Technicians who patch network equipment in 600 mm wide, 42U server cabinets need somewhere to put the cords that leave each unit sideways. Loose cords cover their neighbours' ports and snag on the door. We want a vertical finger cable manager, in sections of 21U, two of which stack beside one equipment rail. Cords go in and out singly from the front, without threading their plugs.

Each section is screwed to the rail's front face. The rail has M6 threaded accessory holes at the middle of every 44.45 mm unit, in a column that may lie 2 mm off sideways. The screws have 12 mm pan heads. Air reaches 50 °C, and the weight hangs for years. Exposed metal must be bonded to the cabinet through the mounting.

We expect 20,000 sections a year. We make cabinet accessories, with toolroom, machining, assembly, moulding, welding, sheet-metal and coating departments, and buy extrusions, castings, wire goods and fasteners locally.

| Need | Target or limit |
|---|---|
| Section height | 933.45 mm at most (21U) |
| Width | 40 mm at most |
| Projection from rail face | 180 mm at most |
| Mass, held in one hand while screwing | 1.5 kg at most |
| Capacity | 24 cords of 7.5 mm per unit, 40% fill at most |
| Push to insert a 7.5 mm cord | 20 N at most |
| Cords that must stay in | 5.5 mm and thicker |
| Edges that cords bear on | 2 mm radius or more |
| Finger's height error against its unit | 1 mm at most, anywhere |
| Cable weight | 35 N per section, up to 10 N on one finger |
| Snag toward the door, one finger | 50 N, stays on |
| Sideways knock at a finger's end | 15 N, no damage |
| Replacing a broken finger | No tools, cabinet running, neighbours in place; 30 N per fingertip at most |
| Plastics, if any | UL 94 V-0 |
| Cost to make | €8 per section, without tooling |

**Design reasoning**

**What the cords ask of a finger**

Twenty-four 7.5 mm cords have an area of 24 × 44.2 = 1,060 mm². At 40% fill they need 2,650 mm² per unit. With about 33 mm free between two stems, the opening must be 80 mm long. I make it 95.5 mm, so that one cord can still be drawn out of a full bunch.

The depth adds up to 8 mm from the cabinet rail to the base, 41 mm of base and forked root, 95.5 mm of stem, 7 mm of gusset and 8 mm of head: 159.5 mm.

The hard loads are the 15 N knock, which bends a finger across its thin direction, and the 50 N snag, which tries to pull it off.

**One comb, or fingers on a carrier**

| Choice | Option | Outcome |
|---|---|---|
| Structure | Comb cut from 2 mm sheet | Edge radius is 1 mm at best; one bent finger scraps the section |
| | One 933 mm moulding | A 0.1% spread in shrinkage moves the end 0.9 mm, nearly the whole allowance; one broken finger scraps it |
| | **Short mouldings on a steel rail** | Steel sets the pitch, plastic gives round edges |
| Moulding length | 1U, 21 pieces | Nearly twice the pieces to mould and fit |
| | 3U, 7 pieces | One mould, but three latches to press at once while the other hand pulls |
| | **2U, 10 pieces, and one of 1U** | Two fingertips free a double; costs a second mould |
| Keeping cords in | Hinged cover | Must be opened for every cord |
| | **T-heads with a gap** | Cords push in singly |
| Fastening | Screws or rivets | Need a tool |
| | **Moulded latch** | No tool, no extra pieces |

The €8 aim favours 11 pushes over 21, and moulds that simply open and shut.

**Fitting the rail beside the screws**

The rail is an angle: one leg carries the fingers, and the flange is screwed to the cabinet. A 12 mm head with its sideways shift needs about 18 mm of flange beside the fingers. Flanges on both sides would take 18 + 8 + 18 = 44 mm, over the limit. With one flange the section is 32.2 mm wide.

The slots are 7 × 12 mm, 622.3 mm (14U) apart, and let the screws shift 2.9 mm either way. They lie 19 mm from the heel, where the head just passes the fingers at the slot's inner end. The flange is 28 mm wide, which supports the head at the outer end.

**A tooth for every finger**

Notches in the leg leave one tooth per unit. Each finger takes its height from its own tooth, so errors don't add up.

The 15 N knock reaches a tooth as a couple. It is worst away from the flange, when the tooth's tip and the lips that hook behind the leg take it about 23 mm apart: 15 × 136.5 / 23 = 89 N at the tip. At the tooth's root, 20 mm back, 24.5 mm of steel width remains. In 2 mm sheet that gives 109 MPa. In 1.5 mm it gives 193 MPa, past the 140 MPa I count on for DC01. Sheet of 3 mm would bring the section to about 1.6 kg.

**A stem that yields to a cord but not to a knock**

The stem is 8 mm thick and tapers from 13 to 10 mm high, with 3.5 mm edge rounds. A groove from the open face evens out the walls.

- Knock: 15 N × 105 mm × 4.55 mm / 309 mm⁴ = 23 MPa at the grooved root.
- Cord: heads 39.5 mm long leave a 4.95 mm gap, so a 7.5 mm cord spreads each by 1.3 mm. That takes about 6.7 N per head (3EIδ/L³, E = 2,400 MPa, I = 870 mm⁴, L = 106.5 mm). At the steepest contact, 33° plus 14° of friction, the push is below 2 × 6.7 × tan 47° = 14.4 N.

**Cable weight must bypass the latch**

Keys on the moulding run in the notches, and a shoe behind each fork wraps the tooth's tip. With 10 N on a head, the shoe's web carries 10 × 130.9 / 15.8 = 83 N and the keys 73 N. Both act up and down, so the barb carries none of it. Small crush ribs take up the play left for the coating.

**A latch that opens with a press**

A T-slot in each tooth admits a keel, which carries a barb behind the steel. The barb rises 0.9 mm into the slot's cross. A snag of 50 N bears on 4.4 × 0.9 mm: 13 MPa.

Pressing the tongue sinks the barb clear. The tongue is 1.6 mm thick and 10.5 mm wide. Pressed 8.5 mm from its root, with the barb 17 mm from the root, it needs about 16 N for the required 0.97 mm (Fa²(3L − a)/6EI), at 1.3% strain. The steel stops it at 1.2 mm, so it can't be overbent. Its grip ribs lie 3.6 mm below the open face, away from a bundle lying across it.

Keel and shoe sit 1 mm off the finger's middle, so a moulding turned over won't go on.

**Materials and processes at 20,000 sections**

| Piece | Per section | Material | Process | What it asks of the shape |
|---|---|---|---|---|
| Rail | 1 | DC01 steel, 2 mm | Pierced and blanked from coil, one bend, powder coated | Slots clear of the bend; room for 0.07 mm of coat per face |
| Double finger | 10 | PC-ABS V-0 | Injection moulded | Draft; a window over each lip, so no slides |
| Single finger | 1 | PC-ABS V-0 | Injection moulded, second mould | The same fit on the teeth |

An aluminium extrusion would still need all its teeth punched, and the metal costs more. Polyamide takes up moisture and swells, which would upset gaps of 0.15 mm. PC-ABS holds its size and has heat in hand at 50 °C.

Two 16 mm lands on the flange's back stay bare for bonding. No parts are bought; the installer supplies the two M6 screws.

**Putting it together**

1. Check that the T-slots are free of powder and the lands are bare.
2. Fix the rail with its toothed edge free.
3. Push on ten doubles from the bottom, then the single at the top, until each latch clicks.
4. Tug each moulding and gauge the head gaps.
5. At the cabinet, hold the section in place, start both screws through its slots, align it with the unit marks and tighten.

**Check against the brief**

| Target | Verdict |
|---|---|
| Height | Met: 933.05 mm |
| Width | Met: 32.2 mm |
| Projection | Met: 159.5 mm |
| Mass | Met: 1.19 kg |
| Capacity | Met: 34% fill; 35% in a section alone, where 21 units share 20 closed openings |
| Push to insert | Met at rest: under 15 N. Below a finger with 10 N at its head the gap closes to about 3 mm, and the push there is still to be calculated |
| Cords stay in | Not shown at rest: the gap is 4.95 mm as drawn, but 0.55 mm of error between two heads opens it to 5.5 mm, so the tolerances of moulding, pitch and seating have to be added up; between two sections it also depends on their alignment. Missed above a finger with 10 N at its head, where the gap opens to about 7 mm, and further as the plastic creeps |
| Edge radius | Met on the outer edges of stems, heads and forks: 3.5 mm. Missed on the hooks, shoes and guard ribs behind the base (0.9 mm), and at the rims of the grooves, pockets and windows in the open face, which have no radius. All these need 2 mm, so thicker ribs, smaller pockets and narrower grooves, or none; sink marks and cooling time have to be worked out |
| Height error | Unloaded, to be tested: depends on the pierced pitch and the alignment at the cabinet. Missed at a head with 10 N on it, which sags about 1.9 mm |
| Cable weight | Not met on paper: stem at 6.5 MPa, but one corner of the shoe is estimated at 37 MPa in bearing, over even the 33 MPa I allow for a short knock. The shoe needs a larger bearing face on the tooth, sized for years of load, then a creep test at 50 °C |
| 50 N snag | To be tested: 13 MPa mean bearing on the barb |
| 15 N knock | Not met on paper, and to be tested: see below |
| Replacement | Press met by calculation: 16 N per fingertip. Handling to be tested |
| V-0 | Met if the grade is listed V-0 at 1 mm, the thickness of the grip ribs |
| Bonding | To be tested: two bare lands under the screws |
| €8 | Not costed, which must be done before release; served by slide-free moulds, 11 mouldings, one bend and no fasteners |

Sag under load misses two targets. Taller plastic stems would use up the fill before they cured it, so each stem needs a steel core, and each head longer, soft V-0 ends that yield to the cord instead. With 10 N on a head, sag, creep and the errors of pitch and alignment may together put it 1 mm off its unit at most, and the gap must stay under 5.5 mm; push, mass and cost have to be worked out for this. Neither this nor the other changes named here are in the model that follows, and all of them hold up its release.

The sideways knock is the weak spot. I limit the plastic to 33 MPa, 0.6 of its yield, and estimate 33 to 38 MPa at a corner of the fork's pocket. The top T-slot may also yield slightly at its end. The pocket must be shallower, and the T-slot's cross shorter with a narrower barb, by as much as a new stress sum asks; the snag's 13 MPa on the barb then rises and has to be worked out again. A hand's full force, 30 N or more sideways, would overload a finger. I accept that for a slim stem, because the brief asks for 15 N and expects broken fingers to be replaced. Cords thinner than the gap pass out freely.

design.py (build123d, millimetres) builds the pieces and their assembly, and ends with product, the parts list, where each made piece names the folder of its shop programs. Its other words: bodies: what moves as one, the first standing still; joins: how the copies of a body hold; joints: a tree, each at 0 in the pose drawn; after: joints that move first; stops: copies that meet at the end of a range; order: each copy with the way it comes from, and how far; show: about six seconds of the product at work; stands: false if it is held, hung or bolted down; mounted: what a wall, door or bench holds; comes_out: pulls right out; part_of: the larger machine; limbs: a latch, tab or flap that bends as part of its piece; carries: the load of its use; yearly: how many are made in a year; spec: the ratings, loads, sizes and flows of such a product; tools: tool points with their payload.

FILE: design.py
"""Vertical finger cable manager, 21U: moulded T-fingers latched onto a steel angle."""
from math import atan, degrees, radians, tan

from build123d import *


U = 44.45  # rack unit of a 19-inch cabinet rail, EIA-310
UNITS = 21
HEIGHT, DOUBLES = UNITS * U, UNITS // 2
STEEL, RESIN = "steel DC01", "PC-ABS V0"

# Finger mouldings: x runs from the base's rear edge to the head, y along the rail, and +z is the open face
THICK, EDGE_R, BLEND_R = 8, 3.5, 4
BASE_W, SEAM = 30, 0.4
FORK_L, ROOT_H, NECK_H = 11, 13, 10
GUSSET_L, GUSSET_H = 7, 21
HEAD_X, HEAD_W, HEAD_L = 147.5, 8, 39.5
GROOVE_X, RIM, HEAD_GROOVE = 42.5, 3.9, 2.6
POCKET_X, POCKET_L, POCKET_H, POCKET_R = 28.5, 10.5, 27, 1.2
LATCH_X, LATCH_L, LATCH_W, LATCH_R, SLIT, TONGUE_X = 3.5, 22, 13.5, 4, 1.5, 8.8
RIBS, RIB_X, RIB_PITCH, RIB_W, RIB_L, RIB_H = 3, 14, 3, 1, 8, 1.6
WINDOW_X, WINDOW_L, WINDOW_H, WINDOW_R, END_BAR = 4.5, 11.5, 17, 0.8, 2.5
DRAFT, SHUT_DRAFT = 1, 3  # degrees, on walls and in the windows
FLOOR, INSIDE_R, OUTSIDE_R = 2.5, 0.7, 0.9  # the pockets' floors, and the radii of corners and hooks
TONGUE, STROKE = 1.6, 1.2  # the tongue's thickness, and its way until it lies on the steel
PLATE, SPINE_X, COLLAR = 2.5, 27, 2.5  # the hollow back, and the collar that bears on the rail
POST, LIP, LIP_X, LIP_LEAD, HOOK_INSET = 4, 4, 5.5, 1, 0.5  # hook behind each window
KEY, KEY_L, KEY_RAMP, BRACE = 2.4, 11.3, 5, 2  # web from each hook to the spine, beside a tooth and braced to the collar
SHOE_X, SHOE_L, SHOE_W, SHOE_FLOOR = 30.5, 6, 9, 2.2  # shoe behind each fork, round the tooth's tip
GUIDE_X, GUIDE_W, SHOE_WEB, OPENING_X, OPENING_W = 26, 3.3, 2.6, 29.4, 3.8  # its guide rib, and its web between two openings
GUARD_X, GUARD_Y, GUARD_L, GUARD_W = 26.2, 16, 21, 2.6  # rib behind each arm of the fork
BARB_X, BARB_L, BARB_LAND, BARB_W, BITE = 8.5, 2.4, 0.7, 8, 0.9  # barb, which rises into the steel from behind
TOE_L, TOE, KEEL_X, KEEL_L, KEEL_W = 1.4, 1.8, 6.6, 9.5, 2.6  # its toe under the steel, and the keel that carries it
CRUSH_L, CRUSH_W, CRUSH_X, CRUSH = 3.5, 0.6, 11, 0.1  # crush ribs, and how far those on the lips are pressed back
OFFSET = 1  # keel and shoe lie off the finger's middle, so that a moulding fits one way up only
FACE = THICK / 2
FORK_X = BASE_W + FORK_L
HEAD_BACK = HEAD_X - HEAD_W / 2
NECK_X = HEAD_BACK - GUSSET_L
LATCH_ROOT, TONGUE_W, TONGUE_Z = LATCH_X + LATCH_L, LATCH_W - 2 * SLIT, STROKE - FACE
POST_X = WINDOW_X + WINDOW_L
HOOK_H = WINDOW_H - 2 * HOOK_INSET

# Rail: the origin lies on the heel of the angle, the leg runs to -x and the flange to -y
RAIL_L, CORNER_R = 930, 2
SLOT_L, SLOT_W, SLOT_PITCH = 12, 7, 14 * U  # for M6 screws into the cabinet rail, ISO 273 coarse, whole units apart
SLOT_Y, FLANGE_W = 19, 28
SETBACK = 8  # from the flange's back to the mouldings' rear edge
SHEET, BEND_R, LEG_W, PUNCH_R, NOTCH_R = 2, 1, 42, 0.8, 1.5
TOOTH_CHAMFER = 8  # the teeth taper to stay behind the forks
CHANNEL, CATCH_L, CATCH_H, CATCH_PLAY = 3.6, 3, 11, 0.5  # T-slot in each tooth for keel and barb
BOND_D = 16  # bare land round each slot on the flange's back, which bonds the rail to the cabinet
COAT, GAP = 0.07, 0.15  # powder film, and what is left between it and the plastic beside a crush rib
TIP_X = LEG_W - SETBACK
BACK_Z = -FACE - COAT - SHEET
LIP_Z, BARB_Z = BACK_Z - COAT - GAP, BACK_Z + BITE
NOTCH_X = SETBACK + POST_X - HOOK_INSET - NOTCH_R
NOTCH_H = HOOK_H + 2 * GAP
CATCH_X = SETBACK + BARB_X + CATCH_PLAY - CATCH_L / 2

FROM_REAR = (Align.MIN, Align.CENTER)


def both_sides(*points):
    """The corners of an outline that is symmetric about the x axis."""
    return [(x, -y) for x, y in points] + list(reversed(points))


def windows(count):
    """Middle and height of each window: a small one at each end, a large one between two fingers."""
    small = WINDOW_H / 2 - END_BAR
    end = count * U / 2 - END_BAR - small / 2
    return [(-end, small), *[((i - count / 2) * U, WINDOW_H) for i in range(1, count)], (end, small)]


def hollow_back(count, beyond=1):
    """The room behind the base plate, round the collars and braces; open at both ends and at the rear."""
    with BuildPart() as room:
        with BuildSketch(Plane.XY.offset(-FACE)):
            with Locations((-beyond, 0)):
                Rectangle(SPINE_X + beyond, count * U + 2 * beyond, align=FROM_REAR)
            with GridLocations(0, U, 1, count), Locations((LATCH_X - COLLAR, 0)):
                RectangleRounded(FORK_X, LATCH_W + 2 * COLLAR, LATCH_R + COLLAR, align=FROM_REAR, mode=Mode.SUBTRACT)
            with Locations((POST_X + BRACE / 2, 0)), GridLocations(0, U, 1, count):
                Rectangle(BRACE, U - HOOK_H + KEY, mode=Mode.SUBTRACT)
        extrude(amount=THICK - PLATE)
        draft(room.faces().filter_by(Axis.Z, reverse=True), Plane.XY.offset(-FACE), DRAFT)
        fillet(room.edges().group_by(Axis.Z)[-1], INSIDE_R)
    return room.part


def front_recesses(count):
    """All that is sunk from the open face."""
    with BuildPart() as cuts:
        # Groove along stem, gusset and head, and the pocket in the fork
        with BuildSketch(Plane.XY.offset(FACE)) as pockets:
            with GridLocations(0, U, 1, count):
                Polygon(*both_sides((GROOVE_X, ROOT_H / 2 - RIM), (NECK_X + RIM / 2, NECK_H / 2 - RIM), (HEAD_X, GUSSET_H / 2 - RIM / 2)), align=None)
                with Locations((HEAD_X, 0)):
                    SlotOverall(HEAD_L - HEAD_W + HEAD_GROOVE, HEAD_GROOVE, rotation=90)
                Polygon(*both_sides((POCKET_X, POCKET_H / 2), (POCKET_X + POCKET_L, POCKET_H / 2 - POCKET_L)), align=None)
            fillet(pockets.vertices().filter_by_position(Axis.X, 0, HEAD_BACK), POCKET_R)
        extrude(amount=FLOOR - THICK, taper=DRAFT)
        fillet(cuts.edges().group_by(Axis.Z)[0], INSIDE_R)

        # Two openings in the pocket's floor, down to the shoe's floor and its lead-in
        with BuildSketch(Plane.XY.offset(FLOOR - FACE)):
            stop = TIP_X + COAT + (FLOOR - FACE - BACK_Z) * tan(radians(SHUT_DRAFT))
            with GridLocations(0, U, 1, count), Locations((OPENING_X, OFFSET)), GridLocations(0, SHOE_WEB + OPENING_W, 1, 2):
                RectangleRounded(stop - OPENING_X, OPENING_W, WINDOW_R, align=FROM_REAR)
        lead = LIP_Z - LIP_LEAD / 2
        extrude(amount=lead + FACE - FLOOR, taper=SHUT_DRAFT)
        with BuildSketch(Plane.XZ):
            Polygon((SHOE_X, lead), (stop, lead), (stop, LIP_Z), (SHOE_X + LIP_LEAD, LIP_Z), align=None)
        extrude(amount=count * U, both=True, mode=Mode.SUBTRACT)

        # Latch pocket
        with BuildSketch(Plane.XY.offset(FACE)) as well:
            with GridLocations(0, U, 1, count), Locations((LATCH_X, 0)):
                Rectangle(LATCH_L, LATCH_W, align=FROM_REAR)
            fillet(well.vertices().group_by(Axis.X)[0], LATCH_R)
        extrude(amount=LIP_Z - LIP_LEAD - FACE, taper=DRAFT)

        # Windows, down to the lips with their lead-in and root radius
        with BuildSketch(Plane.XY.offset(FACE)):
            for y, height in windows(count):
                with Locations((WINDOW_X, y)):
                    RectangleRounded(WINDOW_L, height, WINDOW_R, align=FROM_REAR)
        extrude(amount=LIP_Z - LIP_LEAD - FACE, taper=SHUT_DRAFT)
        with BuildSketch(*[Plane.XZ.offset(y) for y, height in windows(count)]) as lip:
            root = POST_X - HOOK_INSET
            Polygon((LIP_X, LIP_Z - LIP_LEAD), (POST_X, LIP_Z - LIP_LEAD), (POST_X, -FACE), (root, -FACE), (root, LIP_Z),
                    (LIP_X + 2 * LIP_LEAD, LIP_Z), align=None)
            fillet(lip.vertices().sort_by_distance((root, LIP_Z))[0], INSIDE_R)
        extrude(amount=WINDOW_H / 2, both=True, mode=Mode.SUBTRACT)
    return cuts.part


def hooks(count):
    """A hook behind each window reaches round the rail's leg, and its keys run on to the spine; its edges still need 2 mm for the cables"""
    with BuildPart() as grip:
        with BuildSketch(Plane.XY.offset(FACE - PLATE)):
            for y, height in windows(count):
                with Locations((LIP_X, y)):
                    Rectangle(POST_X + POST - LIP_X, height - 2 * HOOK_INSET, align=FROM_REAR)
            with GridLocations(0, U, 1, count), Locations((POST_X, 0)), GridLocations(0, U - HOOK_H + KEY, 1, 2):
                Rectangle(KEY_L, KEY, align=FROM_REAR)
        extrude(amount=LIP_Z - LIP - FACE + PLATE, taper=DRAFT)
        chamfer(grip.edges().group_by(Axis.Z)[0].group_by(Axis.X)[-1], KEY_RAMP)
        fillet(grip.edges().filter_by_position(Axis.Z, -2 * THICK, LIP_Z), OUTSIDE_R)
    return grip.part


def shoe():
    """Behind the fork it stops the tooth's tip and takes the side load; its guide rib runs in the T-slot"""
    with BuildPart() as block:
        with BuildSketch(Plane.XY.offset(-FACE)):
            with Locations((SHOE_X, OFFSET)):
                RectangleRounded(SHOE_L, SHOE_W, 2 * OUTSIDE_R, align=FROM_REAR)
            with Locations((GUIDE_X, OFFSET)):
                SlotOverall(TIP_X - GUIDE_X, GUIDE_W, align=FROM_REAR)
        extrude(amount=LIP_Z - SHOE_FLOOR + FACE)
        draft(block.faces().filter_by(Axis.Z, reverse=True), Plane.XY.offset(-FACE), -DRAFT)
        fillet(block.edges().group_by(Axis.Z)[0], OUTSIDE_R)
    return block.part


def guards():
    """A rib behind each arm of the fork stiffens it and keeps cables off the tooth's edges"""
    with BuildPart() as ribs:
        with BuildSketch(Plane.XY.offset(FACE - PLATE)), Locations(Location((GUARD_X, GUARD_Y), -45)):
            Rectangle(GUARD_L, GUARD_W, align=FROM_REAR)
        extrude(amount=LIP_Z - FACE + PLATE, taper=DRAFT)
        underside = ribs.faces().sort_by(Axis.Z)[0]
        chamfer(underside.edges().sort_by(Axis.X)[-1], GUARD_L / 3, PLATE, reference=underside)
        fillet(ribs.edges().filter_by_position(Axis.Z, LIP_Z - GAP, -FACE), OUTSIDE_R)
        mirror(about=Plane.XZ)
    return ribs.part


def latch():
    """A press on the ribs sinks the barb behind the steel; a pull on the finger draws it further in, until its toe bears."""
    bottom, ramp = LIP_Z - TOE, BARB_X - BARB_L
    with BuildPart() as tongue:
        # Keel, and the barb with its toe, ramp and square catch
        with BuildSketch(Plane.XZ.offset(-OFFSET)):
            Polygon((KEEL_X, bottom), (TONGUE_X + TOE, bottom), (KEEL_X + KEEL_L, TONGUE_Z), (TONGUE_X, TONGUE_Z), (KEEL_X, BARB_Z), align=None)
        extrude(amount=KEEL_W / 2, both=True)
        draft(tongue.faces().filter_by(Axis.Y), Plane.XY.offset(TONGUE_Z), -DRAFT / 2)
        with BuildSketch(Plane.XZ.offset(-OFFSET)):
            Polygon((ramp - TOE_L, bottom), (BARB_X, bottom), (BARB_X, BARB_Z), (BARB_X - BARB_LAND, BARB_Z), (ramp, LIP_Z),
                    (ramp - TOE_L, LIP_Z - 2 * GAP), align=None)
        extrude(amount=BARB_W / 2, both=True)

        # Tongue and grip ribs
        with BuildSketch(Plane.XY.offset(TONGUE_Z)), Locations((TONGUE_X, 0)):
            RectangleRounded(SPINE_X + 1 - TONGUE_X, TONGUE_W, LATCH_R - SLIT, align=FROM_REAR)
        extrude(amount=TONGUE, taper=DRAFT)
        with Locations((RIB_X, 0, TONGUE_Z + TONGUE)), GridLocations(RIB_PITCH, 0, RIBS, 1):
            Box(RIB_W, RIB_L, RIB_H, align=(Align.CENTER, Align.CENTER, Align.MIN))
    return tongue.part


def make_fingers(count):
    back, grip, fork, recesses, tongue = hollow_back(count), hooks(count), [shoe(), guards()], front_recesses(count), latch()
    flank = both_sides((BASE_W, ROOT_H / 2 + FORK_L), (FORK_X, ROOT_H / 2), (NECK_X, NECK_H / 2), (HEAD_BACK, GUSSET_H / 2))
    with BuildSketch() as finger:
        Rectangle(BASE_W, U - SEAM, align=FROM_REAR)
        Polygon(*flank, align=None)
        with Locations((HEAD_X, 0)):
            SlotOverall(HEAD_L, HEAD_W, rotation=90)
        fillet([finger.vertices().sort_by_distance(corner)[0] for corner in flank], BLEND_R)

    with BuildPart() as moulding:
        # Base and fingers, rounded on their outer edges; the rims of the recesses cut below stay sharp and still need 2 mm
        with BuildSketch():
            Rectangle(BASE_W, count * U - SEAM, align=FROM_REAR)
            with GridLocations(0, U, 1, count):
                add(finger.sketch)
        extrude(amount=FACE)
        draft(moulding.faces().filter_by(Axis.Z, reverse=True), Plane.XY, DRAFT)
        fillet(moulding.edges().group_by(Axis.Z)[-1].filter_by(lambda edge: edge.center().X > SPINE_X), EDGE_R)
        mirror(about=Plane.XY)
        add(back, mode=Mode.SUBTRACT)

        # Hooks, shoes and guards, the recesses that open them, and the latches with their root radii
        add(grip)
        with GridLocations(0, U, 1, count):
            add(fork)
        add(recesses, mode=Mode.SUBTRACT)
        with GridLocations(0, U, 1, count):
            add(tongue)
        wall = moulding.edges().filter_by_position(Axis.X, LATCH_ROOT - GAP, LATCH_ROOT)
        fillet(wall.filter_by(lambda edge: abs(edge.length - TONGUE_W) < GAP), INSIDE_R)

        # A crush rib on each end lip presses the moulding onto the steel
        with BuildSketch(Plane.XY.offset(LIP_Z)), Locations([(CRUSH_X, y) for y, height in windows(count)[::count]]):
            Rectangle(CRUSH_L, CRUSH_W)
        extrude(amount=GAP + CRUSH)
        chamfer(moulding.edges(Select.LAST).filter_by(Axis.Y).group_by(Axis.Z)[-1], GAP + CRUSH / 2)

        # Crush ribs on keys and webs hug each tooth, and carry the cables' weight past the latch
        with BuildSketch(Plane.XY.offset(LIP_Z)), GridLocations(0, U, 1, count):
            with Locations((POST_X + CRUSH_W, 0)), GridLocations(0, U - NOTCH_H + 2 * (COAT + CRUSH_W), 1, 2):
                Circle(CRUSH_W)
            with Locations((TIP_X - 2 * PUNCH_R, OFFSET)), GridLocations(0, CHANNEL - 2 * (COAT + CRUSH_W), 1, 2):
                Circle(CRUSH_W)
        extrude(amount=-FACE - LIP_Z)
    return moulding.part


def make_single_finger():
    return make_fingers(1)


def make_double_finger():
    return make_fingers(2)


def make_rail():
    with BuildPart() as rail:
        with BuildSketch() as section:
            Rectangle(LEG_W, SHEET, align=Align.MAX)
            Rectangle(SHEET, FLANGE_W, align=Align.MAX)
            fillet(section.vertices().sort_by_distance((0, 0))[0], BEND_R + SHEET)
            fillet(section.vertices().sort_by_distance((-SHEET, -SHEET))[0], BEND_R)
        extrude(amount=RAIL_L / 2, both=True)

        # A notch for the hooks between each two units, which leaves a tooth behind each finger
        with BuildSketch(Plane.XZ):
            with Locations((-LEG_W, 0)), GridLocations(0, U, 1, UNITS + 1):
                RectangleRounded(2 * (LEG_W - NOTCH_X), NOTCH_H, NOTCH_R)
        extrude(amount=SHEET, mode=Mode.SUBTRACT)
        chamfer(rail.edges().filter_by(Axis.Y).group_by(Axis.X)[0], TOOTH_CHAMFER)

        # A T-slot in each tooth, and the teeth's corners
        with BuildSketch(Plane.XZ), Locations((-CATCH_X, -OFFSET)), GridLocations(0, U, 1, UNITS):
            SlotOverall(CATCH_H, CATCH_L, rotation=90)
            Rectangle(LEG_W, CHANNEL, align=(Align.MAX, Align.CENTER))
        extrude(amount=SHEET, mode=Mode.SUBTRACT)
        corners = rail.edges().filter_by(Axis.Y)
        fillet(corners.group_by(Axis.X)[0] + corners.filter_by_position(Axis.X, TOOTH_CHAMFER - LEG_W - GAP, TOOTH_CHAMFER - LEG_W + GAP), PUNCH_R)

        # Mounting slots and the flange's corners
        with BuildSketch(Plane.YZ):
            with Locations((-SLOT_Y, 0)), GridLocations(0, SLOT_PITCH, 1, 2):
                SlotOverall(SLOT_L, SLOT_W)
        extrude(amount=-SHEET, mode=Mode.SUBTRACT)
        fillet(rail.edges().filter_by(Axis.X).group_by(Axis.Y)[0], CORNER_R)
    return rail.part


UPRIGHT, TOP = (90, 0, 180), HEIGHT - U / 2

if __name__ == "__main__":
    rail, double_finger, single_finger = make_rail(), make_double_finger(), make_single_finger()
    assembly = Compound(children=[
        Location((0, -BACK_Z, HEIGHT / 2)) * rail,  # Rail-1
        *[Location((-SETBACK, 0, (2 * i + 1) * U), UPRIGHT) * double_finger for i in range(DOUBLES)],  # Double finger
        Location((-SETBACK, 0, TOP), UPRIGHT) * single_finger,  # Single finger-1
    ])

FLEX = 2.5  # degrees: a head all but meets the next one
STEM_X, HINGE_X = GROOVE_X + 2, LATCH_ROOT - 1
PRESS = round(degrees(atan((STROKE + COAT) / (HINGE_X - TONGUE_X))), 1)  # a tongue lies on the steel, its barb clear behind it
UNCLIP = TIP_X + 1
doubles = [f"Double finger-{i + 1}" for i in range(DOUBLES)]
mouldings = [*doubles, "Single finger-1"]
swapped, SWAPPED_Z = doubles[-2], HEIGHT - 4 * U
latches = [("latch", "Single finger-1", TOP, 0), ("upper latch", swapped, SWAPPED_Z, -U / 2), ("lower latch", swapped, SWAPPED_Z, U / 2)]
pressed = {"upper latch": PRESS, "lower latch": PRESS}

product = {
    "name": "Vertical finger cable manager, 21U",
    "yearly": 20000,
    "pieces": {
        "Rail": {"folder": "rail", "material": STEEL, "finish": "#222224 paint"},  # powder coat
        "Double finger": {"folder": "double_finger", "material": RESIN, "finish": "#363638 plastic"},
        "Single finger": {"folder": "single_finger", "material": RESIN, "finish": "#363638 plastic"},
    },
    "bodies": {"frame": ["Rail-1"], "top finger": ["Single finger-1"], "finger pair": [swapped]},
    "joins": [[copy, "Rail-1", "snap"] for copy in doubles if copy != swapped],  # the other two snap on too, by their latches below
    "joints": [{"name": name, "type": "slide", "on": "frame", "moves": body, "at": [-SETBACK, 0, z], "axis": [-1, 0, 0],
                "range": [0, UNCLIP], "after": after, "comes_out": True}
               for name, body, z, after in (("unclip", "top finger", TOP, {"latch": PRESS}), ("unclip pair", "finger pair", SWAPPED_Z, pressed))],
    "stops": [{"joint": "unclip", "at": 0, "between": ["Single finger-1", "Rail-1"]}, {"joint": "unclip pair", "at": 0, "between": [swapped, "Rail-1"]},
              *[{"joint": name, "at": PRESS, "between": [name, "Rail-1"]} for name, copy, z, y in latches]],
    "limbs": [
        *[{"name": name, "of": doubles[-1], "box": [[STEM_X, y - U / 2, -THICK], [HEAD_X + HEAD_W, y + U / 2, THICK]],
           "at": [-SETBACK - STEM_X, 0, HEIGHT - 2 * U - y], "axis": [0, 1, 0], "range": [-FLEX, FLEX]}
          for name, y in (("upper finger", -U / 2), ("lower finger", U / 2))],
        *[{"name": name, "of": copy, "box": [[BARB_X - BARB_L - TOE_L - 0.05, y - TONGUE_W / 2 - 0.05, LIP_Z - LIP], [HINGE_X, y + TONGUE_W / 2 + 0.05, FACE]],
           "at": [-SETBACK - HINGE_X, -TONGUE_Z - TONGUE / 2, z - y], "axis": [0, 0, 1], "range": [0, PRESS]}
          for name, copy, z, y in latches],
    ],
    "order": [{"put": ["Rail-1"]}, *[{"put": [copy], "from": [-1, 0, 0], "travel": UNCLIP} for copy in mouldings]],
    "show": [
        {"move": {"upper finger": FLEX, "lower finger": -FLEX}, "seconds": 1.5},
        {"move": {"upper finger": 0, "lower finger": 0}, "seconds": 0.5},
        {"move": pressed, "seconds": 0.5},
        {"move": {"unclip pair": UNCLIP}, "seconds": 1.5},
        {"move": {"unclip pair": 0}, "seconds": 1.5},
        {"move": dict.fromkeys(pressed, 0), "seconds": 0.5},
    ],
    # 35 N of cable lies spread over the fingers, up to 10 N on any one; the total is put on the rail
    "carries": [{"on": ["Rail-1"], "newtons": 35}, {"on": ["Double finger-5"], "newtons": 20}, {"on": ["Single finger-1"], "newtons": 10}],
    "stands": False,
    "mounted": ["Rail-1"],  # by the installer's two M6 screws, which clamp its bare lands to the cabinet
    "part_of": "19-inch server cabinet",
    "spec": {
        "size": [160, 32, 933], "grams": 1190,
        "mates": [["Rail-1", f"holes {SLOT_PITCH:.1f}"]],
        # Two fingertips of one hand press both tongues of a double, and the other hand draws it off; the whole section comes off along the same line
        "swap": {"pull": [-1, 0, 0], "grip": swapped, "release": "upper latch", "tools": False},
        "loads": [{"on": "Single finger-1", "newtons": 10, "way": [0, 0, -1], "at": [-SETBACK - HEAD_X, 0, TOP]},
                  {"on": "Single finger-1", "newtons": 15, "way": [0, -1, 0], "at": [-SETBACK - HEAD_X, 0, TOP]},
                  {"on": doubles[-1], "newtons": 50, "way": [-1, 0, 0], "at": [-SETBACK - HEAD_X, 0, TOP - U]}],
    },
}
